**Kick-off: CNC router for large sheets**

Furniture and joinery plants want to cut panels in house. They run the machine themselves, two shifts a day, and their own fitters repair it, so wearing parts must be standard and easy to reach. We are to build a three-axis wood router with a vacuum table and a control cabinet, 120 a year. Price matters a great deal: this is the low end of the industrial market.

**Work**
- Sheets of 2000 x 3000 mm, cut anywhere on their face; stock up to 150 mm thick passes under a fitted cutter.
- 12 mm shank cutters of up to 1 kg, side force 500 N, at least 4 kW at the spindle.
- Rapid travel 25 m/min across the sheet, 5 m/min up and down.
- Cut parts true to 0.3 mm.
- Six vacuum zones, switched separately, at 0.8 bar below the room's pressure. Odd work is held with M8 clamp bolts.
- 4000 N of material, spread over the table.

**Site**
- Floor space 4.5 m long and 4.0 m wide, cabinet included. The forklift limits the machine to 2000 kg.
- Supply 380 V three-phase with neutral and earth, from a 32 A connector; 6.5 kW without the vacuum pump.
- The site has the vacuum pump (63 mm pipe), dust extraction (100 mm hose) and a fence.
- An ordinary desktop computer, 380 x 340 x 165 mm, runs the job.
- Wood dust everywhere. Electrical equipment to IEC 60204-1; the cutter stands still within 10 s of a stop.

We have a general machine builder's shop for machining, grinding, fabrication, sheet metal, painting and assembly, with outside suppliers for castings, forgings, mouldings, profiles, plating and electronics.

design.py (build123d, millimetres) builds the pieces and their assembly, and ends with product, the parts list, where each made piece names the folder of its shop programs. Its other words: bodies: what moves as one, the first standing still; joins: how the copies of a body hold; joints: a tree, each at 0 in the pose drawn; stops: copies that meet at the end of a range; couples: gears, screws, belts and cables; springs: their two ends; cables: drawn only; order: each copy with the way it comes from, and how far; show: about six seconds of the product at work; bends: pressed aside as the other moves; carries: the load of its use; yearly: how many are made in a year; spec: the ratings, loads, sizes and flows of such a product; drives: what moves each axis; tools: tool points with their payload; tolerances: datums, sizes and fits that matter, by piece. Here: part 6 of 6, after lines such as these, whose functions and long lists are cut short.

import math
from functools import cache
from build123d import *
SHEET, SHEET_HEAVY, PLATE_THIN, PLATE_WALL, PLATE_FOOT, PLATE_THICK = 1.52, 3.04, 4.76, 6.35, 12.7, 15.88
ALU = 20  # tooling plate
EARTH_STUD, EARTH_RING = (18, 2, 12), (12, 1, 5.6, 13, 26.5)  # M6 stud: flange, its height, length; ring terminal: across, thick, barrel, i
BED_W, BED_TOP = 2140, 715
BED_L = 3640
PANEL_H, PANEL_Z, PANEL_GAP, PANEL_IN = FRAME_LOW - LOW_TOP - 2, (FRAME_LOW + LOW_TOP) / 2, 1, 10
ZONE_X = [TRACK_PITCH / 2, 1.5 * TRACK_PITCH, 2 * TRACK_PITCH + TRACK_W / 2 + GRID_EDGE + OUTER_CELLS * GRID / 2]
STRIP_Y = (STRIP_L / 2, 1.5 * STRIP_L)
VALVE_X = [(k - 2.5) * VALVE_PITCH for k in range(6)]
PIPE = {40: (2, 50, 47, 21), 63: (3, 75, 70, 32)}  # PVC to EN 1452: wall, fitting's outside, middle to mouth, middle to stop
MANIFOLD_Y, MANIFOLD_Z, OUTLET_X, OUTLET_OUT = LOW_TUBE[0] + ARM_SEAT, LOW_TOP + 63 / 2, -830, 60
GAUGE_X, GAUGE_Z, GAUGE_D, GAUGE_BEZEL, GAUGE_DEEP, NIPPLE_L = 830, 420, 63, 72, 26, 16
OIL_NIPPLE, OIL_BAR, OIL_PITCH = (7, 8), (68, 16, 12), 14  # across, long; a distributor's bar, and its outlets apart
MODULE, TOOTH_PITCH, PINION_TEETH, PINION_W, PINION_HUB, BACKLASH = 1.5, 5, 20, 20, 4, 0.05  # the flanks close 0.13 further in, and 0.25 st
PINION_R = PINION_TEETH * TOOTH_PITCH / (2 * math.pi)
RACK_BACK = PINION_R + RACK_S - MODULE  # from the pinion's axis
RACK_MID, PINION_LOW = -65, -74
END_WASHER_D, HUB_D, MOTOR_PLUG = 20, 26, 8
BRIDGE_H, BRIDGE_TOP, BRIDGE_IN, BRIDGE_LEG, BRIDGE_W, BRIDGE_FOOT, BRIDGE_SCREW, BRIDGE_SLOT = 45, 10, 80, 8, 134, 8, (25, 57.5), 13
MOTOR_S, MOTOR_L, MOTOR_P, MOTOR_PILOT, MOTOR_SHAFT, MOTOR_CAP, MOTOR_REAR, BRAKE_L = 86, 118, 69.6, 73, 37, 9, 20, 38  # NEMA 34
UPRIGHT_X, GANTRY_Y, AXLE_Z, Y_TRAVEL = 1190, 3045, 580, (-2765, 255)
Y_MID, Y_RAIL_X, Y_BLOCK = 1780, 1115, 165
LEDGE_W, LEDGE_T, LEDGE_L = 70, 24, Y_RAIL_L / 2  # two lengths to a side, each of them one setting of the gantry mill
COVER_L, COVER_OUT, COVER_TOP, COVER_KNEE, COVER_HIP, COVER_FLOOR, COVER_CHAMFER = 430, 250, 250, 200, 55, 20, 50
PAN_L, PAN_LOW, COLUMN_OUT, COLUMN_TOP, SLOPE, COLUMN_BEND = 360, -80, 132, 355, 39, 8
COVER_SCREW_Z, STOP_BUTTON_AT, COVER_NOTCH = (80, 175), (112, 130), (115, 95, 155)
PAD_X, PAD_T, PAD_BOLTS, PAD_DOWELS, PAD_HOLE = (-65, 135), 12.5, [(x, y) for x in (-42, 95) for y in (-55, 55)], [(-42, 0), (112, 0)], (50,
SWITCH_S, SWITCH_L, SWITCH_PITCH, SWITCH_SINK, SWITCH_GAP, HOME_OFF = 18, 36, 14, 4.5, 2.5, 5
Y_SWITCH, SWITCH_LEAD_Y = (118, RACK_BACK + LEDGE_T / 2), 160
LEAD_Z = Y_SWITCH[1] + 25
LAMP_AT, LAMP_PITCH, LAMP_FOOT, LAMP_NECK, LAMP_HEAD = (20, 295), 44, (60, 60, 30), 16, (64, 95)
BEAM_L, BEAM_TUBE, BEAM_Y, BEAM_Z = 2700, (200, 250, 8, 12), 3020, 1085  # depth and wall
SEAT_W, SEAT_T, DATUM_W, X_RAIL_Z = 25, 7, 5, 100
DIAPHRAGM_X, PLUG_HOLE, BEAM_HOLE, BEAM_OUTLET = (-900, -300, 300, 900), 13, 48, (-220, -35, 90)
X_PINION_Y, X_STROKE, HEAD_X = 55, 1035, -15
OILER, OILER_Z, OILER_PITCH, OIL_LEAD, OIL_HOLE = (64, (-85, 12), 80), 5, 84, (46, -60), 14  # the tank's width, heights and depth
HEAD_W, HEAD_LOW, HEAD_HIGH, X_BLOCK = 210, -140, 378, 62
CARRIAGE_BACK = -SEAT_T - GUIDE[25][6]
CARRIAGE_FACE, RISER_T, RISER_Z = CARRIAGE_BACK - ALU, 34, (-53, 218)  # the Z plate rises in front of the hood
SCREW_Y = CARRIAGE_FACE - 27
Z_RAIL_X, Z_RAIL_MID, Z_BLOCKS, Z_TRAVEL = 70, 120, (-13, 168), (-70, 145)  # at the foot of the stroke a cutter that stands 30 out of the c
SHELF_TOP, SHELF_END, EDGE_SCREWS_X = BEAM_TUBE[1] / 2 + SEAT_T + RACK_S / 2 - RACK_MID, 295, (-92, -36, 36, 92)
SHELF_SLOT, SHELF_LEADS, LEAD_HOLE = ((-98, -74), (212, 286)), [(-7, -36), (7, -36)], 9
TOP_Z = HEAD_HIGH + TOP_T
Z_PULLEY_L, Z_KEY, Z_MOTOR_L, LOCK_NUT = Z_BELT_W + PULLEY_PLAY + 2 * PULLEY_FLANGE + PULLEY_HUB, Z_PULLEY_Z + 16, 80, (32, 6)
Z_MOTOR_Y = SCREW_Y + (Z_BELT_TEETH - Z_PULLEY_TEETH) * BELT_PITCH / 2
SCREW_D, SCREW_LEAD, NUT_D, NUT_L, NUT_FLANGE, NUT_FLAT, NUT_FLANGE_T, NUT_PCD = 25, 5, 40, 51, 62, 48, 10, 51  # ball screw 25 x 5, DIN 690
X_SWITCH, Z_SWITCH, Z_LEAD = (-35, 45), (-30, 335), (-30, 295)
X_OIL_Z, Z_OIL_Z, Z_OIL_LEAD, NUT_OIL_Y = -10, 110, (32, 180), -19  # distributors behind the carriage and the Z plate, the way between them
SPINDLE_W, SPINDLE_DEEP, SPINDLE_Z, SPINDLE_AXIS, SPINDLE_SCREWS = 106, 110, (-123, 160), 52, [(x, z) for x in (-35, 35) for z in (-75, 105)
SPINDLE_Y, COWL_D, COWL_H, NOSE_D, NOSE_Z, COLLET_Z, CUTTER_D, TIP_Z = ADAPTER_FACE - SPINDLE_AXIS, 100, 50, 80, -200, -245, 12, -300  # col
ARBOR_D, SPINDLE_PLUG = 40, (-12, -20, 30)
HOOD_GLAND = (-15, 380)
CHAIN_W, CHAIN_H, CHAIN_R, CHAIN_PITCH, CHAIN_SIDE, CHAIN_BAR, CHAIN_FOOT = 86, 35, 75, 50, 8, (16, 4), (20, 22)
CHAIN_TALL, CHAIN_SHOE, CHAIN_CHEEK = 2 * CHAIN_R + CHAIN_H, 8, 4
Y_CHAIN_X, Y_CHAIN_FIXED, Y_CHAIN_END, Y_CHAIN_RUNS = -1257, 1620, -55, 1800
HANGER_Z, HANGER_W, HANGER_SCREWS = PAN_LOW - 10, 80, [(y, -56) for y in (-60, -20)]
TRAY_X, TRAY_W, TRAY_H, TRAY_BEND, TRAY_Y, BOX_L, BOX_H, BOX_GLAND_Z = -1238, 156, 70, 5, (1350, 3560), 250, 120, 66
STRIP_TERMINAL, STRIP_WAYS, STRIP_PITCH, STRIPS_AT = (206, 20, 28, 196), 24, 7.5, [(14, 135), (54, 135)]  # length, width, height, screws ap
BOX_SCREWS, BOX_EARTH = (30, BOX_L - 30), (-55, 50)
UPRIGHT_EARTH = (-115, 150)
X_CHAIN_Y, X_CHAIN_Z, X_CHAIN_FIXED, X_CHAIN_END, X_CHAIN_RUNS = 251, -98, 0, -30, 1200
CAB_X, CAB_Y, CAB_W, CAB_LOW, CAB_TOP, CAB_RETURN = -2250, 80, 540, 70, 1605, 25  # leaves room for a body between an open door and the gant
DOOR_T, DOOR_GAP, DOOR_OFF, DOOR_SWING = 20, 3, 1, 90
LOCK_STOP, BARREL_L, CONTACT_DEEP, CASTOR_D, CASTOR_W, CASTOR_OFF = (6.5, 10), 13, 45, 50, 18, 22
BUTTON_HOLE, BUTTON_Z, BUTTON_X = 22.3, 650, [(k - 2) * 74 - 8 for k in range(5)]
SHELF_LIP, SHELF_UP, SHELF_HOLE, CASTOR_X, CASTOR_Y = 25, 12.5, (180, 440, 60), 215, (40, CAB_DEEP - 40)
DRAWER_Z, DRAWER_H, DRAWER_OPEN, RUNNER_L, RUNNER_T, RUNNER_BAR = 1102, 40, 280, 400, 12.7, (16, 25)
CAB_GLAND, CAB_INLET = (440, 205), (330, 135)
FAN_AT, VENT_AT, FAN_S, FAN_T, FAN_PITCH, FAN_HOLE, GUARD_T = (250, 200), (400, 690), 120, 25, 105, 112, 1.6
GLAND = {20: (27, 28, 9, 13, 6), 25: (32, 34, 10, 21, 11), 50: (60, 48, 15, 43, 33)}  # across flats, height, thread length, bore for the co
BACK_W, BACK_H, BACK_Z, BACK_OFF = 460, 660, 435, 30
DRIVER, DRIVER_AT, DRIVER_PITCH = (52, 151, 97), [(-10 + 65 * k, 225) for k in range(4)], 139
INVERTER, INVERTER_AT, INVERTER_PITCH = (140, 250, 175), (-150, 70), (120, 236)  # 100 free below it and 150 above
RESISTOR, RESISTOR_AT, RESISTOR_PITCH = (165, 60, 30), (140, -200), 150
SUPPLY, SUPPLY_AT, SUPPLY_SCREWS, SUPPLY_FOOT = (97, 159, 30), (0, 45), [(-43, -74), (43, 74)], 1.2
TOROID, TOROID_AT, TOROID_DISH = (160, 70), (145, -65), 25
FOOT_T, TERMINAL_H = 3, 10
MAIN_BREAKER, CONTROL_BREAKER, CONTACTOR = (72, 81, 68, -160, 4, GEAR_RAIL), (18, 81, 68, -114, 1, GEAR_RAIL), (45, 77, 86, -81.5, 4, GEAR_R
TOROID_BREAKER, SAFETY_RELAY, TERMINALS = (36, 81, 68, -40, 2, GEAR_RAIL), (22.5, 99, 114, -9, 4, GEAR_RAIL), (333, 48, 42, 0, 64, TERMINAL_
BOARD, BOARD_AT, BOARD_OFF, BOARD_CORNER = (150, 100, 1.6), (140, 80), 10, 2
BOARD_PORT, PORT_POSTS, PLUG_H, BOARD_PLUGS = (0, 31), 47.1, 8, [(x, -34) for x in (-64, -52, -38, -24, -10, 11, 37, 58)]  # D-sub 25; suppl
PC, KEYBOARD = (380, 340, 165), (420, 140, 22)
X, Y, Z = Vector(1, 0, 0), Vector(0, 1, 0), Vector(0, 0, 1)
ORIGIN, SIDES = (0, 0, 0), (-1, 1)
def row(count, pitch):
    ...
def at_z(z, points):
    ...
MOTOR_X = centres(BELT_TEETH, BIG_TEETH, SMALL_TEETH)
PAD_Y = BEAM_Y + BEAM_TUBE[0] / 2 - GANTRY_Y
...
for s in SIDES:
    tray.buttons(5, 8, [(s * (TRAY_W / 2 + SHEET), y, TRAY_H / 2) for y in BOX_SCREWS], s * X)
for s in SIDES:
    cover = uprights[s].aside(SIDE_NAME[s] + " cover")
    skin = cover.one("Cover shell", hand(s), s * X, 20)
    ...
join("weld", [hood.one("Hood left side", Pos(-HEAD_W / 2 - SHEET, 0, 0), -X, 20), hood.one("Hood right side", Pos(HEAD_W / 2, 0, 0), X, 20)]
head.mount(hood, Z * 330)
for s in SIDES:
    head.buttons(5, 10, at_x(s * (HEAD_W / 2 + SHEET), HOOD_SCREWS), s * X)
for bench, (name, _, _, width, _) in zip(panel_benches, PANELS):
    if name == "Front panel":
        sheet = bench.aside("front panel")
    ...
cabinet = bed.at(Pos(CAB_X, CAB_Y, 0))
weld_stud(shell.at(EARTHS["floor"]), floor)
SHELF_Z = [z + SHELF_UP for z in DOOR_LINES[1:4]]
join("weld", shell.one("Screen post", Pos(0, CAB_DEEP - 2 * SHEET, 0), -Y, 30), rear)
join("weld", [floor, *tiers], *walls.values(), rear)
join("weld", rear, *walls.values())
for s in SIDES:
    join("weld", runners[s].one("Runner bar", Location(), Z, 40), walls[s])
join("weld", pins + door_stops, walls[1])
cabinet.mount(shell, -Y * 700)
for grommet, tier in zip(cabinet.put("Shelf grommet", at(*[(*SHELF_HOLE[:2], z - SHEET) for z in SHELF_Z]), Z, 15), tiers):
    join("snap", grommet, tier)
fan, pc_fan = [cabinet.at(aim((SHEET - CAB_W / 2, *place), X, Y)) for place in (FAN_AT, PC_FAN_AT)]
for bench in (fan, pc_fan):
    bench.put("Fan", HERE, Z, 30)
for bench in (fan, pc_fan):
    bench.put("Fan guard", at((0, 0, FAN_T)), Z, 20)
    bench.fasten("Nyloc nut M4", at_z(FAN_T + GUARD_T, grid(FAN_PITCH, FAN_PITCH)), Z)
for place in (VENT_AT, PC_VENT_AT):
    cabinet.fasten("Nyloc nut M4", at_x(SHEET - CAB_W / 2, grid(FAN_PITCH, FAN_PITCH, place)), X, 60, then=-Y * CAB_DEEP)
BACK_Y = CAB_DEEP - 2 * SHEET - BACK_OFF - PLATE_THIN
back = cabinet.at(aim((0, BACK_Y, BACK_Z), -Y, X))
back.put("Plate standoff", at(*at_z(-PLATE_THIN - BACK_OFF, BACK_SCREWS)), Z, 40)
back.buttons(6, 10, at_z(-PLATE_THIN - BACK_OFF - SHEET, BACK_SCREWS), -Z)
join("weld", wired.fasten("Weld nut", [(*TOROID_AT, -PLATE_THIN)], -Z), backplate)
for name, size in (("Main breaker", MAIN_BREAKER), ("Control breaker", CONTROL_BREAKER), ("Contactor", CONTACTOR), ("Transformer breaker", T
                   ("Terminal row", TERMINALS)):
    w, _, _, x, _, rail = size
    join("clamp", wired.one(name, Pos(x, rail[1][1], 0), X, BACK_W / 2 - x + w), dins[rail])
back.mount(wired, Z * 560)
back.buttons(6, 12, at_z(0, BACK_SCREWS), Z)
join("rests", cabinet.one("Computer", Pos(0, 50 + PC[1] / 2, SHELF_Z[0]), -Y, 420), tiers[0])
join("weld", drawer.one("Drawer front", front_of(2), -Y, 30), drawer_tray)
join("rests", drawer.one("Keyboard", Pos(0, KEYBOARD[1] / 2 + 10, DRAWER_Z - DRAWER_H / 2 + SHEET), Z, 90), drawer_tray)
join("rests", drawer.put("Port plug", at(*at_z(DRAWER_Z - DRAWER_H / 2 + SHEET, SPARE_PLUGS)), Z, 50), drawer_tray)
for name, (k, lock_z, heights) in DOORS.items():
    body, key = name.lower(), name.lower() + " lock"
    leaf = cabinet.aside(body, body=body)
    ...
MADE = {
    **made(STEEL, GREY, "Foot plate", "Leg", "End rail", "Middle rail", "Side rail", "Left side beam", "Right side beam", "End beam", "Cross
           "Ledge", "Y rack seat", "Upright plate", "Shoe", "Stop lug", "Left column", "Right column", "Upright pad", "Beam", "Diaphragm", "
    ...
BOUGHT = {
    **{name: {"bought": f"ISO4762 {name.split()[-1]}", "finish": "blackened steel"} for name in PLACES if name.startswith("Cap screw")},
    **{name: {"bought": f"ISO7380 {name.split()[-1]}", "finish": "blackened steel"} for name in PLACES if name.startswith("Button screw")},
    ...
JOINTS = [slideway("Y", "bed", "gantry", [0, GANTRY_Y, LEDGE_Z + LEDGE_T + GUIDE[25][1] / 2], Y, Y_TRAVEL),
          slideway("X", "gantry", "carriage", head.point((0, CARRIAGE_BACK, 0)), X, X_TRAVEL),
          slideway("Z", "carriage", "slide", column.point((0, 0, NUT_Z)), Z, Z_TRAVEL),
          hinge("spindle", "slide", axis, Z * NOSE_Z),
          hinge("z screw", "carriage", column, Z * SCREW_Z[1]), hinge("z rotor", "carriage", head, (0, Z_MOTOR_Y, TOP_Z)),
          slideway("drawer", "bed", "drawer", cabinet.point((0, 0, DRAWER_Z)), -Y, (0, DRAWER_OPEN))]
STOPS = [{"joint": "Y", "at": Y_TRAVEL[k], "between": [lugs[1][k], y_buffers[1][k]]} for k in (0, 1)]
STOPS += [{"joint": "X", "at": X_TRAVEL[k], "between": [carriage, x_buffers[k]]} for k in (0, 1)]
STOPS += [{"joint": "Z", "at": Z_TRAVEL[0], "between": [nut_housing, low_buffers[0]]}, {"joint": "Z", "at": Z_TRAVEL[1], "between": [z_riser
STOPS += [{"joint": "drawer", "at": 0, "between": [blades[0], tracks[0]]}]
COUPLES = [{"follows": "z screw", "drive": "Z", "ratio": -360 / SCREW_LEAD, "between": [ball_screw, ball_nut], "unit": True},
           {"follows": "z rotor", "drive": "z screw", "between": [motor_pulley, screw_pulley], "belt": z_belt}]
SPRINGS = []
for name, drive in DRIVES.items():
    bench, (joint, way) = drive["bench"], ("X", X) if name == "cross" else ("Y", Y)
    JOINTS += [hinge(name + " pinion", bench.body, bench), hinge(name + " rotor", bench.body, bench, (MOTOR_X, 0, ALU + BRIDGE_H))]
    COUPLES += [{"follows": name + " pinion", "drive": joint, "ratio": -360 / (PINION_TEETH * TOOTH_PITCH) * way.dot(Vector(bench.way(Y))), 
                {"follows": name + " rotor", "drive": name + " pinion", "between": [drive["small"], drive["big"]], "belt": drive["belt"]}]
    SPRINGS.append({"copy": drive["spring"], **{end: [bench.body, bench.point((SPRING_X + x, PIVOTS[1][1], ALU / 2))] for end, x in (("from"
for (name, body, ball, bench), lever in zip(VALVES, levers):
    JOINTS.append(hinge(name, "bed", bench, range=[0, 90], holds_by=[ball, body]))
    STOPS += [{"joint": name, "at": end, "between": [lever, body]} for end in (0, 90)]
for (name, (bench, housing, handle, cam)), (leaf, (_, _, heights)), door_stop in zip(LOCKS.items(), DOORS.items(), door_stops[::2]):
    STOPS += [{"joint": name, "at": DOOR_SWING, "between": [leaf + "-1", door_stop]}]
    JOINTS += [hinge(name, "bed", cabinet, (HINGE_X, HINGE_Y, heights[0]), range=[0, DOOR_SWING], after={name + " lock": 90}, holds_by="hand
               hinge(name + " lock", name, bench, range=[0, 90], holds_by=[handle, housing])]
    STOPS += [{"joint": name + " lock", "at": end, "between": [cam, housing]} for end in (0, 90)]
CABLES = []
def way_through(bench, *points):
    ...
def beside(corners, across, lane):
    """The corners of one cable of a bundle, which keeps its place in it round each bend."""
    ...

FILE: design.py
def eased(corners, radius=None):
    """Points and headings along corners, each of them rounded."""
    legs = [b - a for (_, a), (_, b) in zip(corners, corners[1:])]
    points = [(*corners[0], legs[0])]
    for k, ((body, corner), before, after) in enumerate(zip(corners[1:], legs, legs[1:])):
        reach = min(radius or CHAIN_R + 10, before.length / (2 if k else 1), after.length / (2 if k < len(legs) - 2 else 1))
        points += [(body, corner - before.normalized() * reach, before), (body, corner + after.normalized() * reach, after)]
    return points + [(*corners[-1], legs[-1])]


def cable(d, corners, finish="black rubber", radius=None, onward=()):
    """onward: where it goes on through a conduit."""
    points = eased(corners, radius) + list(onward)
    points = [p for p, last in zip(points, [None, *points]) if not last or (p[1] - last[1]).length > 0.5]
    CABLES.append({"d": d, "finish": finish, "through": [[body, [round(v, 1) for v in p], [round(v, 3) for v in way.normalized()]] for body, p, way in points]})


def hop(d, start, end, level, finish="grey plastic"):
    """A wire on the backplate, from one terminal up, across and down to the other."""
    cable(d, way_through(back, start, (*start[:2], level), (*end[:2], level), end), finish, 4 * d)


def terminal(size, k, side):
    """A wire's entry into a unit on a top-hat rail; side 1 is its upper row."""
    w, h, deep, place, ways, (_, (_, y)) = size
    return place + row(ways, w / ways)[k], y + side * (h / 2 - 3), 0.7 * deep


def into_ring(bench):
    """The last stretch of an earth wire."""
    z = EARTH_STUD[1] + EARTH_RING[2] / 2
    return way_through(bench, (EARTH_RING[4] + 40, 0, z), (EARTH_RING[4], 0, z))


# In the cabinet
inlet_end, gland_end = cabinet.point((CAB_W / 2 - 20, *CAB_INLET)), cabinet.point((CAB_W / 2 + GLAND[50][1], *CAB_GLAND))
feed, inverter_foot, inlet_level = terminal(MAIN_BREAKER, 1, -1), INVERTER_AT[1] - INVERTER[1] / 2 + 15, BACK_Y - CAB_INLET[0]
cable(12, way_through(bed, inlet_end, Vector(inlet_end) - X * 50) + way_through(back, (130, feed[1] - 15, inlet_level), (-80, feed[1] - 15, inlet_level), (*feed[:2], inlet_level), feed), radius=40)
hop(8, terminal(MAIN_BREAKER, 1, 1), terminal(CONTACTOR, 0, -1), 135)
start = terminal(CONTACTOR, 0, 1)
cable(8, way_through(back, start, (*start[:2], 110), (-150, -110, 110), (-150, inverter_foot, 110)), "grey plastic", 30)
hop(6, terminal(CONTACTOR, 2, 1), terminal(TOROID_BREAKER, 0, -1), 112)
hop(6, terminal(TOROID_BREAKER, 1, 1), (TOROID_AT[0] - 30, TOROID_AT[1] - 35, TOROID[1]), 105)
resistor_end = (RESISTOR_AT[0] - 50, RESISTOR_AT[1], RESISTOR[2])
cable(6, way_through(back, (-95, inverter_foot, 55), (-95, -115, 55), (30, -115, 55), (*resistor_end[:2], 55), resistor_end), "white plastic", 20)
supply_end = [(SUPPLY_AT[0] + x, SUPPLY_AT[1] - SUPPLY[1] / 2 + 7, 18) for x in row(4, 20)]
control = terminal(CONTROL_BREAKER, 0, 1)
hop(5, terminal(MAIN_BREAKER, 3, 1), terminal(CONTROL_BREAKER, 0, -1), 95)
hop(5, (control[0] + 4, *control[1:]), supply_end[0], 85)
hop(4, supply_end[1], terminal(TERMINALS, 36, 1), 128, "red plastic")
*board_end, port = at_z(BOARD_OFF + BOARD[2] + PLUG_H, on_board([*BOARD_PLUGS, BOARD_PORT]))
hop(4, supply_end[2], board_end[0], 60, "red plastic")
hop(7, board_end[5], terminal(TERMINALS, 60, 1), 112)
hop(4, board_end[7], terminal(TERMINALS, 57, 1), 122, "red plastic")
INVERTER_END = [(INVERTER_AT[0] + x, inverter_foot + 20, INVERTER[2]) for x in (50, 30)]
hop(5, board_end[6], INVERTER_END[0], 200)
hop(6, terminal(SAFETY_RELAY, 0, -1), terminal(TERMINALS, 20, 1), 105, "red plastic")
hop(4, terminal(SAFETY_RELAY, 0, 1), terminal(CONTACTOR, 3, 1), 130, "red plastic")
hop(4, terminal(SAFETY_RELAY, 2, 1), INVERTER_END[1], 200, "red plastic")
hop(4, terminal(SAFETY_RELAY, 3, 1), (board_end[5][0] + 10, *board_end[5][1:]), 180, "red plastic")
MOTOR_WAYS = [38 + 5 * k for k in range(4)]
for k, (x, y) in enumerate(DRIVER_AT):
    top = DRIVER[2] + TERMINAL_H
    hop(4, board_end[k + 1], (x, y - 40, top), 135 + 6 * k)
    hop(5, (TOROID_AT[0] - 35 + 8 * k, TOROID_AT[1] + 35, TOROID[1]), (x, y - 10, top), 210 + 7 * k, "yellow plastic")
    hop(8, (x, y + 40, top), terminal(TERMINALS, MOTOR_WAYS[k], 1), 250 + 9 * k)
EARTH = "#8fb020 plastic"
start = terminal(TERMINALS, 12, -1)
cable(4, way_through(back, start, (*start[:2], 130)) + way_through(cabinet, (215, 345, 85)) + into_ring(cabinet.at(EARTHS["floor"])), EARTH, 16)
for k, colour in enumerate(("red plastic", "blue plastic")):
    start, lead = terminal(TERMINALS, k, -1), (FAN_S / 2 - 2, 4 * k - 2)
    cable(2.5, way_through(back, start, (*start[:2], 190)) + way_through(fan, (*lead, 60), (*lead, FAN_T)), colour, 15)
door_side = cabinet.at(body="lower door")
for k, x in enumerate(BUTTON_X):
    start, end = terminal(TERMINALS, 8 - k, -1), SHEET - DOOR_T + CONTACT_DEEP
    cable(4, way_through(back, start, (*start[:2], 300)) + way_through(cabinet, (235, 190, 300 + 5 * k), (235, 40, 330 + 5 * k))
          + way_through(door_side, (200, 45, 600 - 5 * k), (x, 60, BUTTON_Z), (x, end, BUTTON_Z)), radius=20)
start = terminal(TERMINALS, 10, -1)
cable(4, way_through(back, start, (*start[:2], 300)) + way_through(cabinet, (235, 190, 290), (235, 40, 320)) + way_through(door_side, (200, 45, 440)) + into_ring(door_side.at(EARTHS["door"])), EARTH, 20)
PC_REAR, (HOLE_X, HOLE_Y, _) = 50 + PC[1], SHELF_HOLE
cable(8, way_through(cabinet, (HOLE_X - 10, PC_REAR, SHELF_Z[0] + 50), (HOLE_X - 10, HOLE_Y, SHELF_Z[0] + 50), (HOLE_X - 10, HOLE_Y, SHELF_Z[0] - 50))
      + way_through(back, (port[0] + 12, BACK_H / 2 - 8, 122), (*port[:2], 122), port), "grey plastic", 30)
cable(6, way_through(cabinet, (HOLE_X + 5, PC_REAR, SHELF_Z[0] + 90), (HOLE_X + 5, HOLE_Y - 10, SHELF_Z[0] + 90), (HOLE_X + 5, HOLE_Y - 10, SHELF_Z[0] - 50))
      + way_through(back, (190, BACK_H / 2 - 8, 295), (control[0] - 3, control[1], 295), (control[0] - 3, *control[1:])), radius=25)
cable(3, way_through(cabinet.at(body="drawer"), (100, KEYBOARD[1] + 10, DRAWER_Z - 10), (100, 260, DRAWER_Z - 10), (100, 340, DRAWER_Z + 45))
      + way_through(cabinet, (-200, 470, DRAWER_Z + 45), (HOLE_X, HOLE_Y + 10, DRAWER_Z + 10), (HOLE_X, HOLE_Y + 10, SHELF_Z[0] + 130), (HOLE_X, PC_REAR, SHELF_Z[0] + 130)), radius=20)
for k, colour in enumerate(("red plastic", "blue plastic")):  # up through the shelf and over the computer to its fan
    start, lead, behind, over = terminal(TERMINALS, k + 14, -1), (FAN_S / 2 - 2, 4 * k - 2), HOLE_Y + 4 * k, SHELF_Z[0] + 185
    cable(2.5, way_through(back, start, (*start[:2], 290 - 8 * k))
          + way_through(cabinet, (245, 205 + 8 * k, 265), (245, 205 + 8 * k, 740), (HOLE_X + 12, behind, SHELF_Z[0] - 40), (HOLE_X + 12, behind, over),
                        (-225 - 4 * k, behind, over), (-225 - 4 * k, 200, over))
          + way_through(pc_fan, (*lead, 60), (*lead, FAN_T)), colour, 15)

# The conduit from the cabinet to the junction box; in it the spindle's cable lies in the middle, and the motors', the 24 V cable and the earth round it
box_end = (0, -2 * SHEET - GLAND[50][1], BOX_GLAND_Z)
conduit = way_through(bed, gland_end, Vector(gland_end) + X * 100, (-1700, 600, 25), (-1330, 780, 25), (-1205, 1100, 300)) + way_through(tray, Vector(box_end) - Y * 110, box_end)
cable(GLAND[50][3] - 1, conduit, "black plastic")
CONDUIT = way_through(cabinet, (CAB_W / 2 - 50, *CAB_GLAND)) + conduit[1:-1] + way_through(tray, (0, 25, BOX_GLAND_Z))
BUNDLE_R, STRIP_TOP = 10.5, SHEET + STRIP_TERMINAL[2]


def on_strip(strip, way, side, level):
    """From a terminal of the junction box straight up; the cabinet's cables come in on side 1."""
    x, y = STRIPS_AT[strip][0] + side * STRIP_TERMINAL[1] / 4, STRIPS_AT[strip][1] + row(STRIP_WAYS, STRIP_PITCH)[way]
    return way_through(tray, (x, y, STRIP_TOP), (x, y, level))


def to_box(k, d, way, end, finish="grey plastic"):
    start = terminal(TERMINALS, way, -1)
    level = 120 - 10 * k
    run = beside(CONDUIT, Y, polar(BUNDLE_R, (k + 3) * math.pi / 3))
    cable(d, way_through(back, start, (*start[:2], level), (185, start[1] + 15, level)) + run + end, finish)


for k, way in enumerate(MOTOR_WAYS):
    to_box(k, 8, way, on_strip(0, 5 * k + 3, 1, 75 + 9 * k)[::-1])
to_box(4, 9, 60, on_strip(1, 6, 1, 70)[::-1])
to_box(5, 4, 63, on_strip(1, 1, 1, 55)[::-1], EARTH)
cable(4, on_strip(1, 1, -1, 45) + way_through(tray, (BOX_EARTH[0], BOX_EARTH[1] + 80, 45)) + into_ring(tray.at(EARTHS["bed"])), EARTH, 14)

# Through the Y chain, up the left upright, along the beam's ducts and through the X chain
left, right, ENTRY_Y, RUN_Z = uprights[-1], uprights[1], -sum(COVER_NOTCH[1:]) / 2 - 5, 222
ENTRY_X, SLOT_X = Y_CHAIN_X + UPRIGHT_X, sum(SHELF_SLOT[0]) / 2


def through_chain(bench, start, reach, runs):
    far = (runs + reach) / 2 + CHAIN_R
    return way_through(bench, (start, 0, CHAIN_H / 2), (far, 0, CHAIN_H / 2), (far, 0, CHAIN_TALL - CHAIN_H / 2))


UP_LEFT = through_chain(y_chain, TRAY_Y[0] + BOX_L - 45 - Y_CHAIN_FIXED, Y_CHAIN_REACH, Y_CHAIN_RUNS)
UP_LEFT += way_through(left, (ENTRY_X, ENTRY_Y, HANGER_Z - CHAIN_SHOE - CHAIN_H / 2), (ENTRY_X, ENTRY_Y, RUN_Z), (-PAD_HOLE[0], PAD_Y, RUN_Z))
UP_LEFT += way_through(beam, (-UPRIGHT_X - PAD_HOLE[0], BEAM_DEEP / 2, BEAM_OUTLET[1]))
TO_HEAD = way_through(beam, (BEAM_OUTLET[0], BEAM_DEEP / 2, BEAM_OUTLET[1]), (BEAM_OUTLET[0], X_CHAIN_Y, BEAM_OUTLET[1]))

IN_X_CHAIN = through_chain(x_chain, -100, X_CHAIN_REACH, X_CHAIN_RUNS) + way_through(head, (SLOT_X, X_CHAIN_Y, X_CHAIN_Z + CHAIN_TALL - CHAIN_H / 2), (SLOT_X, X_CHAIN_Y, SHELF_TOP + 30))
DOWN_RIGHT = way_through(beam, (UPRIGHT_X + PAD_HOLE[0], BEAM_DEEP / 2, BEAM_OUTLET[1])) + way_through(right, (PAD_HOLE[0], PAD_Y, RUN_Z))
PLUG_OUT, PLUG_IN = ALU + BRIDGE_H + MOTOR_L - MOTOR_REAR / 2, MOTOR_X - MOTOR_S / 2 - MOTOR_PLUG
CONTACT_Y = SHEET - COVER_L / 2 + CONTACT_DEEP


def head_run(lane, *points):
    run = beside(UP_LEFT + TO_HEAD, X, lane) + beside(IN_X_CHAIN, -Y, lane)
    rise = (run[-1][0], Vector(run[-1][1].X, run[-1][1].Y, BEAM_Z + points[0][2]))
    return run[:-1] + [rise] + way_through(head, *points)


def upright_run(s, lane, *points):
    run = beside(UP_LEFT + DOWN_RIGHT if s > 0 else UP_LEFT[:5], X, lane)
    if s < 0:
        run[-1] = (run[-1][0], Vector(run[-1][1].X, run[-1][1].Y, AXLE_Z + points[0][2]))
    return run + way_through(uprights[s], *[(s * x, y, z) for x, y, z in points])


def from_box(strip, way, d, run, finish="black rubber", onward=()):
    rise = on_strip(strip, way, -1, 60 + 15 * strip)
    cable(d, rise + [(run[0][0], Vector(run[0][1].X, rise[1][1].Y, rise[1][1].Z))] + run, finish, onward=onward)


hood_end, plug_end = (HEAD_W / 2 + SHEET + GLAND[25][1], *HOOD_GLAND), (SPINDLE_PLUG[0], SPINDLE_Y + SPINDLE_PLUG[1], SPINDLE_Z[1] + COWL_H + SPINDLE_PLUG[2])
conduit = way_through(head, hood_end, (215, -30, 365), (290, -90, 240)) + way_through(slide, (270, -145, 115), (170, -175, 125), (45, -215, 275), Vector(plug_end) + Z * 40, plug_end)
cable(18, conduit, "black plastic")  # from the hood to the spindle, behind the way of the extraction hose
cable(11, way_through(back, (-115, inverter_foot, 145), (-115, -120, 145), (150, -215, 145)) + CONDUIT
      + head_run((-12, 4), (SLOT_X, 112, 340), (62, 112, 340), (62, *HOOD_GLAND), (HEAD_W / 2 + 20, *HOOD_GLAND), hood_end), onward=eased(conduit))
Z_PLUG_Z = TOP_Z - Z_MOTOR_L - BRAKE_L + MOTOR_REAR / 2
MOTOR_END, STOP_END = [(PLUG_OUT, -60, 45), (PLUG_OUT, 0, 45), (PLUG_OUT, 0, PLUG_IN)], [(STOP_BUTTON_AT[0], -115, STOP_BUTTON_AT[1]), (STOP_BUTTON_AT[0], CONTACT_Y, STOP_BUTTON_AT[1])]
from_box(0, 0, 8, upright_run(-1, (-22, 4), *MOTOR_END))
from_box(0, 5, 8, head_run((-1.5, 4), (SLOT_X, 95, SHELF_TOP + PLUG_OUT), (0, 95, SHELF_TOP + PLUG_OUT), (0, X_PINION_Y + PLUG_IN, SHELF_TOP + PLUG_OUT)))
from_box(0, 10, 8, upright_run(1, (15, 4), (110, -110, RUN_Z), (110, -110, 45), *MOTOR_END))
from_box(0, 15, 8, head_run((7, 4), (SLOT_X, 120, Z_PLUG_Z), (0, 120, Z_PLUG_Z), (0, Z_MOTOR_Y + MOTOR_S / 2 + MOTOR_PLUG, Z_PLUG_Z)))
SWITCH_END = [(50, SWITCH_LEAD_Y, RUN_Z - 20), (20, SWITCH_LEAD_Y, LEAD_Z), (-32, SWITCH_LEAD_Y, LEAD_Z), (-28, SWITCH_LEAD_Y, Y_SWITCH[1]), (-28, Y_SWITCH[0] + SWITCH_L / 2, Y_SWITCH[1])]
RING_OUT, RING_Z = EARTH_STUD[1] + EARTH_RING[2] / 2, UPRIGHT_EARTH[1] - EARTH_RING[4]
from_box(1, 0, 4, upright_run(-1, (-20, -7), (35, UPRIGHT_EARTH[0], 40), (RING_OUT, UPRIGHT_EARTH[0], RING_Z - 50), (RING_OUT, UPRIGHT_EARTH[0], RING_Z)), EARTH)
from_box(1, 2, 4, upright_run(-1, (-14, -7), *STOP_END))
from_box(1, 4, 4, head_run((-9, -7), (SLOT_X, SHELF_LEADS[0][1], 280), (*SHELF_LEADS[0], 280), (*SHELF_LEADS[0], X_SWITCH[1]), (X_SWITCH[0] + SWITCH_L / 2, SHELF_LEADS[0][1], X_SWITCH[1])))
from_box(1, 6, 4, head_run((-4, -7), (SLOT_X, -31, Z_LEAD[1]), (Z_LEAD[0], -31, Z_LEAD[1]), (Z_LEAD[0], CARRIAGE_FACE + 10, Z_LEAD[1]), (Z_LEAD[0], CARRIAGE_FACE - 14, Z_LEAD[1]),
                            (Z_LEAD[0], CARRIAGE_FACE - 14, Z_SWITCH[1] - SWITCH_L / 2)))
from_box(1, 8, 4, upright_run(1, (1, -7), (STOP_BUTTON_AT[0], -115, RUN_Z), *STOP_END))
from_box(1, 10, 4, upright_run(1, (6, -7), *SWITCH_END))
lamp_end = (-STOP_BUTTON_AT[0], COVER_L / 2 + GLAND[20][1], STOP_BUTTON_AT[1])
# The lamp's conduit stays within the cover's width, so that it passes the cabinet
conduit = way_through(left, lamp_end, Vector(lamp_end) + Y * 65, (-230, 280, 210), (-230, 130, 252), (-215, LAMP_AT[0], 278), (-COLUMN_OUT - LAMP_FOOT[2], LAMP_AT[0], 278))
cable(12, conduit, "black plastic")
from_box(1, 12, 6, upright_run(-1, (11, -7), (90, 110, RUN_Z - 10), (STOP_BUTTON_AT[0], 130, STOP_BUTTON_AT[1]), (STOP_BUTTON_AT[0], *lamp_end[1:])), onward=eased(conduit))
from_box(1, 14, 4, upright_run(-1, (16, -7), (50, 0, RUN_Z - 12), *SWITCH_END))

# The gauge's hose
cable(8, way_through(bed, (GAUGE_X, PANEL_IN + GAUGE_DEEP + NIPPLE_L, GAUGE_Z), (GAUGE_X, 140, GAUGE_Z), (GAUGE_X + 20, MANIFOLD_Y, MANIFOLD_Z), (VALVE_X[-1] + PIPE[63][2] + NIPPLE_L, MANIFOLD_Y, MANIFOLD_Z)), "#d8d8d0 plastic", 40)

# Oil: each pump feeds its upright's distributor, and the left one also the head's two; these meter it to all twelve blocks and the ball nut, and by a copper tube to each pinion
OIL_D, NYLON, DRIP = 4, "#d8d8d0 plastic", PINION_R + MODULE + 1


def oil(corners, finish=NYLON, radius=3 * OIL_D):
    cable(OIL_D, corners, finish, radius)


def outlet_of(bar, k, reach=3 * OIL_D):
    x, side = OIL_PORTS[k]
    return way_through(bar, *[(x, side * (OIL_BAR[1] / 2 + OIL_NIPPLE[1] + out), OIL_BAR[2] / 2) for out in (0, reach)])


def end_of(bar, s, reach=4 * OIL_D):
    return way_through(bar, *[(s * (OIL_BAR[0] / 2 + OIL_NIPPLE[1] + out), 0, OIL_BAR[2] / 2) for out in (0, reach)])


def from_pump(s, k):
    y = OIL_LEAD[1] + row(2, OIL_D + 0.2)[k]
    return way_through(beam.at(caps[s]), (OILER[0] / 2, y, 35), (OIL_LEAD[0], y, 35), (OIL_LEAD[0], y, -35))


(ELBOW_25, _, ELBOW_UP_25), (ELBOW_20, _, ELBOW_UP_20), ELBOW_R = block_nipple(25), block_nipple(20), OIL_NIPPLE[0] / 2
for s in SIDES:
    side, bar, inner = uprights[s], uprights[s].at(Y_OIL_BARS[s]), -s * (PLATE_THICK + OIL_BAR[2] / 2)
    down = way_through(side, *[(s * x, y, z) for x, y, z in ((PAD_HOLE[0], PAD_Y + 16, 430), (PAD_HOLE[0], PAD_Y + 16, RUN_Z + 22), (25, -SWITCH_LEAD_Y, RUN_Z - 10), (25, -SWITCH_LEAD_Y, LEAD_Z),
                                                             (-PLATE_THICK - 14, -SWITCH_LEAD_Y, LEAD_Z))])
    oil(from_pump(s, 0) + down + end_of(bar, s, 50)[::-1])
    rail_x, elbow_z = s * (Y_RAIL_X - UPRIGHT_X), RACK_BACK + LEDGE_T + ELBOW_UP_25
    for k, end in ((0, s), (2, -s)):
        y = end * (Y_BLOCK - ELBOW_25)
        oil(outlet_of(bar, k) + way_through(side, (inner - s * 15, y, elbow_z), (rail_x + s * ELBOW_R, y, elbow_z)))
    oil(outlet_of(bar, 3, 6) + way_through(side, (inner, s * 42, 20), (inner, s * 42, 0), (s * RACK_MID, s * 42, 0), (s * RACK_MID, s * DRIP, 0)), "copper")
bar, elbow_y, (lead_x, lead_y) = head.at(X_OIL_BAR), -SEAT_T - ELBOW_UP_25, SHELF_LEADS[1]
oil(from_pump(-1, 1) + head_run((-14, -7), (SLOT_X, lead_y + 6, 287), (lead_x, lead_y, 287), (lead_x, lead_y, 25), (60, lead_y, 25))[len(UP_LEFT) - 1:] + end_of(bar, -1)[::-1], radius=CHAIN_R)
for k in (0, 2, 3, 4):
    x, up = OIL_PORTS[k]
    oil(outlet_of(bar, k, 60) + way_through(head, (-math.copysign(X_BLOCK - ELBOW_25, x), elbow_y, up * (X_RAIL_Z - ELBOW_R))))
oil(outlet_of(bar, 1) + way_through(head, (0, CARRIAGE_BACK + OIL_BAR[2] / 2, SHELF_TOP + RACK_MID), (0, X_PINION_Y - DRIP, SHELF_TOP + RACK_MID)), "copper")
ARCH_Z, ARCH_Y, z_bar = 253, CARRIAGE_FACE - 14, slide.at(Z_OIL_BAR)  # the arch rolls as the slide moves
oil(end_of(bar, 1) + way_through(head, (-58, lead_y, 18), (-7, lead_y, 18), (-7, CARRIAGE_BACK + 4, 70), (-7, CARRIAGE_BACK + 4, 135), (Z_OIL_LEAD[0], CARRIAGE_BACK + 16, 150),
                                 (Z_OIL_LEAD[0], CARRIAGE_BACK + 16, Z_OIL_LEAD[1]), (Z_OIL_LEAD[0], ARCH_Y, Z_OIL_LEAD[1]), (Z_OIL_LEAD[0], ARCH_Y, ARCH_Z))
    + end_of(z_bar, 1, ARCH_Z - Z_OIL_Z - OIL_BAR[0] / 2 - OIL_NIPPLE[1])[::-1])
elbow_y = CARRIAGE_FACE - ELBOW_UP_20
for k, z in ((1, Z_BLOCKS[0] + ELBOW_20), (2, Z_BLOCKS[1] - ELBOW_20), (3, Z_BLOCKS[0] + ELBOW_20), (4, Z_BLOCKS[1] - ELBOW_20)):
    s = OIL_PORTS[k][1]
    oil(outlet_of(z_bar, k, 24) + way_through(slide, (s * 40, elbow_y, z), (s * (Z_RAIL_X - ELBOW_R), elbow_y, z)))
oil(outlet_of(z_bar, 0) + way_through(slide, (24, SCREW_Y + NUT_OIL_Y, NUT_Z + 43), (0, SCREW_Y + NUT_OIL_Y, NUT_Z + 37), (0, SCREW_Y + NUT_OIL_Y, NUT_Z + NUT_FLANGE_T + OIL_NIPPLE[1])))

product = {
    "name": "CNC wood router 2000 x 3000 with vacuum table",
    "yearly": 120,
    "pieces": {**MADE, **BOUGHT},

    "bodies": BODIES,
    "joins": JOINS,
    "joints": JOINTS,
    "stops": STOPS,
    "couples": COUPLES,
    "springs": SPRINGS,
    "bends": [[brush, cord] for cord in (CORDS[5], CORDS[7])],
    # X and Y go 20 mm a motor turn, Z 5 mm. Peak: the holding torque less a tenth; rated: a third of that, at the cutting feed; speed: the rapid.
    # Y has a motor on each side, and its figures are for both; "by" names only the right one
    "drives": [{"joint": "Y", "by": DRIVES["right"]["motor"], "rated": 1600, "peak": 4800, "speed": 417},
               {"joint": "X", "by": DRIVES["cross"]["motor"], "rated": 800, "peak": 2400, "speed": 417},
               {"joint": "Z", "by": z_motor, "rated": 1700, "peak": 5000, "speed": 83, "brake": True},
               {"joint": "spindle", "by": [spindle_body, spindle_shaft], "rated": 2.4, "peak": 3.6, "speed": 18000 * 6}],
    "tools": [{"on": "Cutter-1", "at": axis.point(Z * TIP_Z), "payload_kg": 1}],
    # Mains, 380 V 3P+N+E: inlet 32 A, main breaker 25 A, contactor 25 A, inverter 5.5 kW 13 A with its braking resistor; one unbroken, screened 4 x 2.5 mm2 cable from there to the spindle (9 A).
    # 60 V AC, 13 A: transformer behind the contactor and its own 4 A breaker; four drivers of 7.2 A peak; 5 x 1 mm2 (four leads and earth) to the left Y, right Y and X motors (6 A), 7 x 1 mm2 to the Z motor (5 A).
    # 24 V, 6.5 A: supply behind the 6 A control breaker; safety relay, contactor coil, two fans, work lamp, signal lamp, interface board, and the Z brake (0.5 A, board output, two cores of the Z motor's cable).
    # Stop circuit, 24 V: the three stop buttons lie in series in both channels of the safety relay, which the first selector switches on. The relay closes only when that selector is turned on to start
    # and let go, and only if the contactor's mirror contact shows it open: a button that is twisted free, or mains that comes back, starts nothing.
    # On a stop, one contact at once blocks the board's steps and drops the Z brake, and one takes the inverter's enable: it brakes the spindle in 4 s. The delayed contacts open the contactor after 5 s.
    # The inverter's fault relay lies in series with the board's stop input, so a trip stops the axes too.
    # The second selector switches the lamp; the third is a dry contact for the starter of the vacuum pump, which stands apart with its own supply.
    # The board passes nothing unless the control program sends its heartbeat, and after any break the spindle needs a new start command. It buffers step and direction from the computer
    # (230 V behind the control breaker), starts the inverter and sets its speed by 0 to 10 V.
    # Four switches, 24 V, on the board's opto inputs: one for each Y side, and X and Z on one input. Y and X have a dog at each end, Z at the top; the last input is for a tool setter.
    # Junction box: one strip takes the motors' 22 cores, the other the 14 of the 24 V cable (supply 2, switches 4, stop channels 4, lamp 2, spare 2) and the earth.
    # Earth, 4 mm2: a stud each on the cabinet's floor, the lower door, the bed's tray and the left upright; the rail's earth blocks bond the backplate, and each motor has an earth core.
    "cables": CABLES,
    "order": ORDER,
    "tolerances": {"together": [["Z plate", "Riser"]]},
    "carries": [{"on": STRIPS, "newtons": 4000}],
    "show": [{"move": {"valve 3": 90, "valve 4": 90, "Y": -2300, "X": -600, "Z": 60, "spindle": 720}, "seconds": 2},
             {"move": {"Z": -40, "spindle": 1440}, "seconds": 0.7},
             {"move": {"X": 600, "spindle": 2880}, "seconds": 1.3},
             {"move": {"Y": -1500, "spindle": 3960}, "seconds": 1},
             {"move": {"Z": 0, "spindle": 4680}, "seconds": 0.6},
             {"move": {"Y": 0, "X": 0, "spindle": 5400}, "seconds": 1.4}],
    "spec": {"grams": 1700000,
             "volts": 380, "watts": 6500,
             "loads": [{"on": "Cutter-1", "newtons": 500, "way": [1, 0, 0], "at": axis.point(Z * TIP_Z)}],
             "flows": [{"of": "air", "bar": 0.8, "in": [ZONE_X[0], STRIP_Y[0], BED_TOP], "out": [OUTLET_X, BED_L, MANIFOLD_Z], "open": {"valve 4": 90}, "shut": {"valve 4": 0}, "bore": 28}]},
}
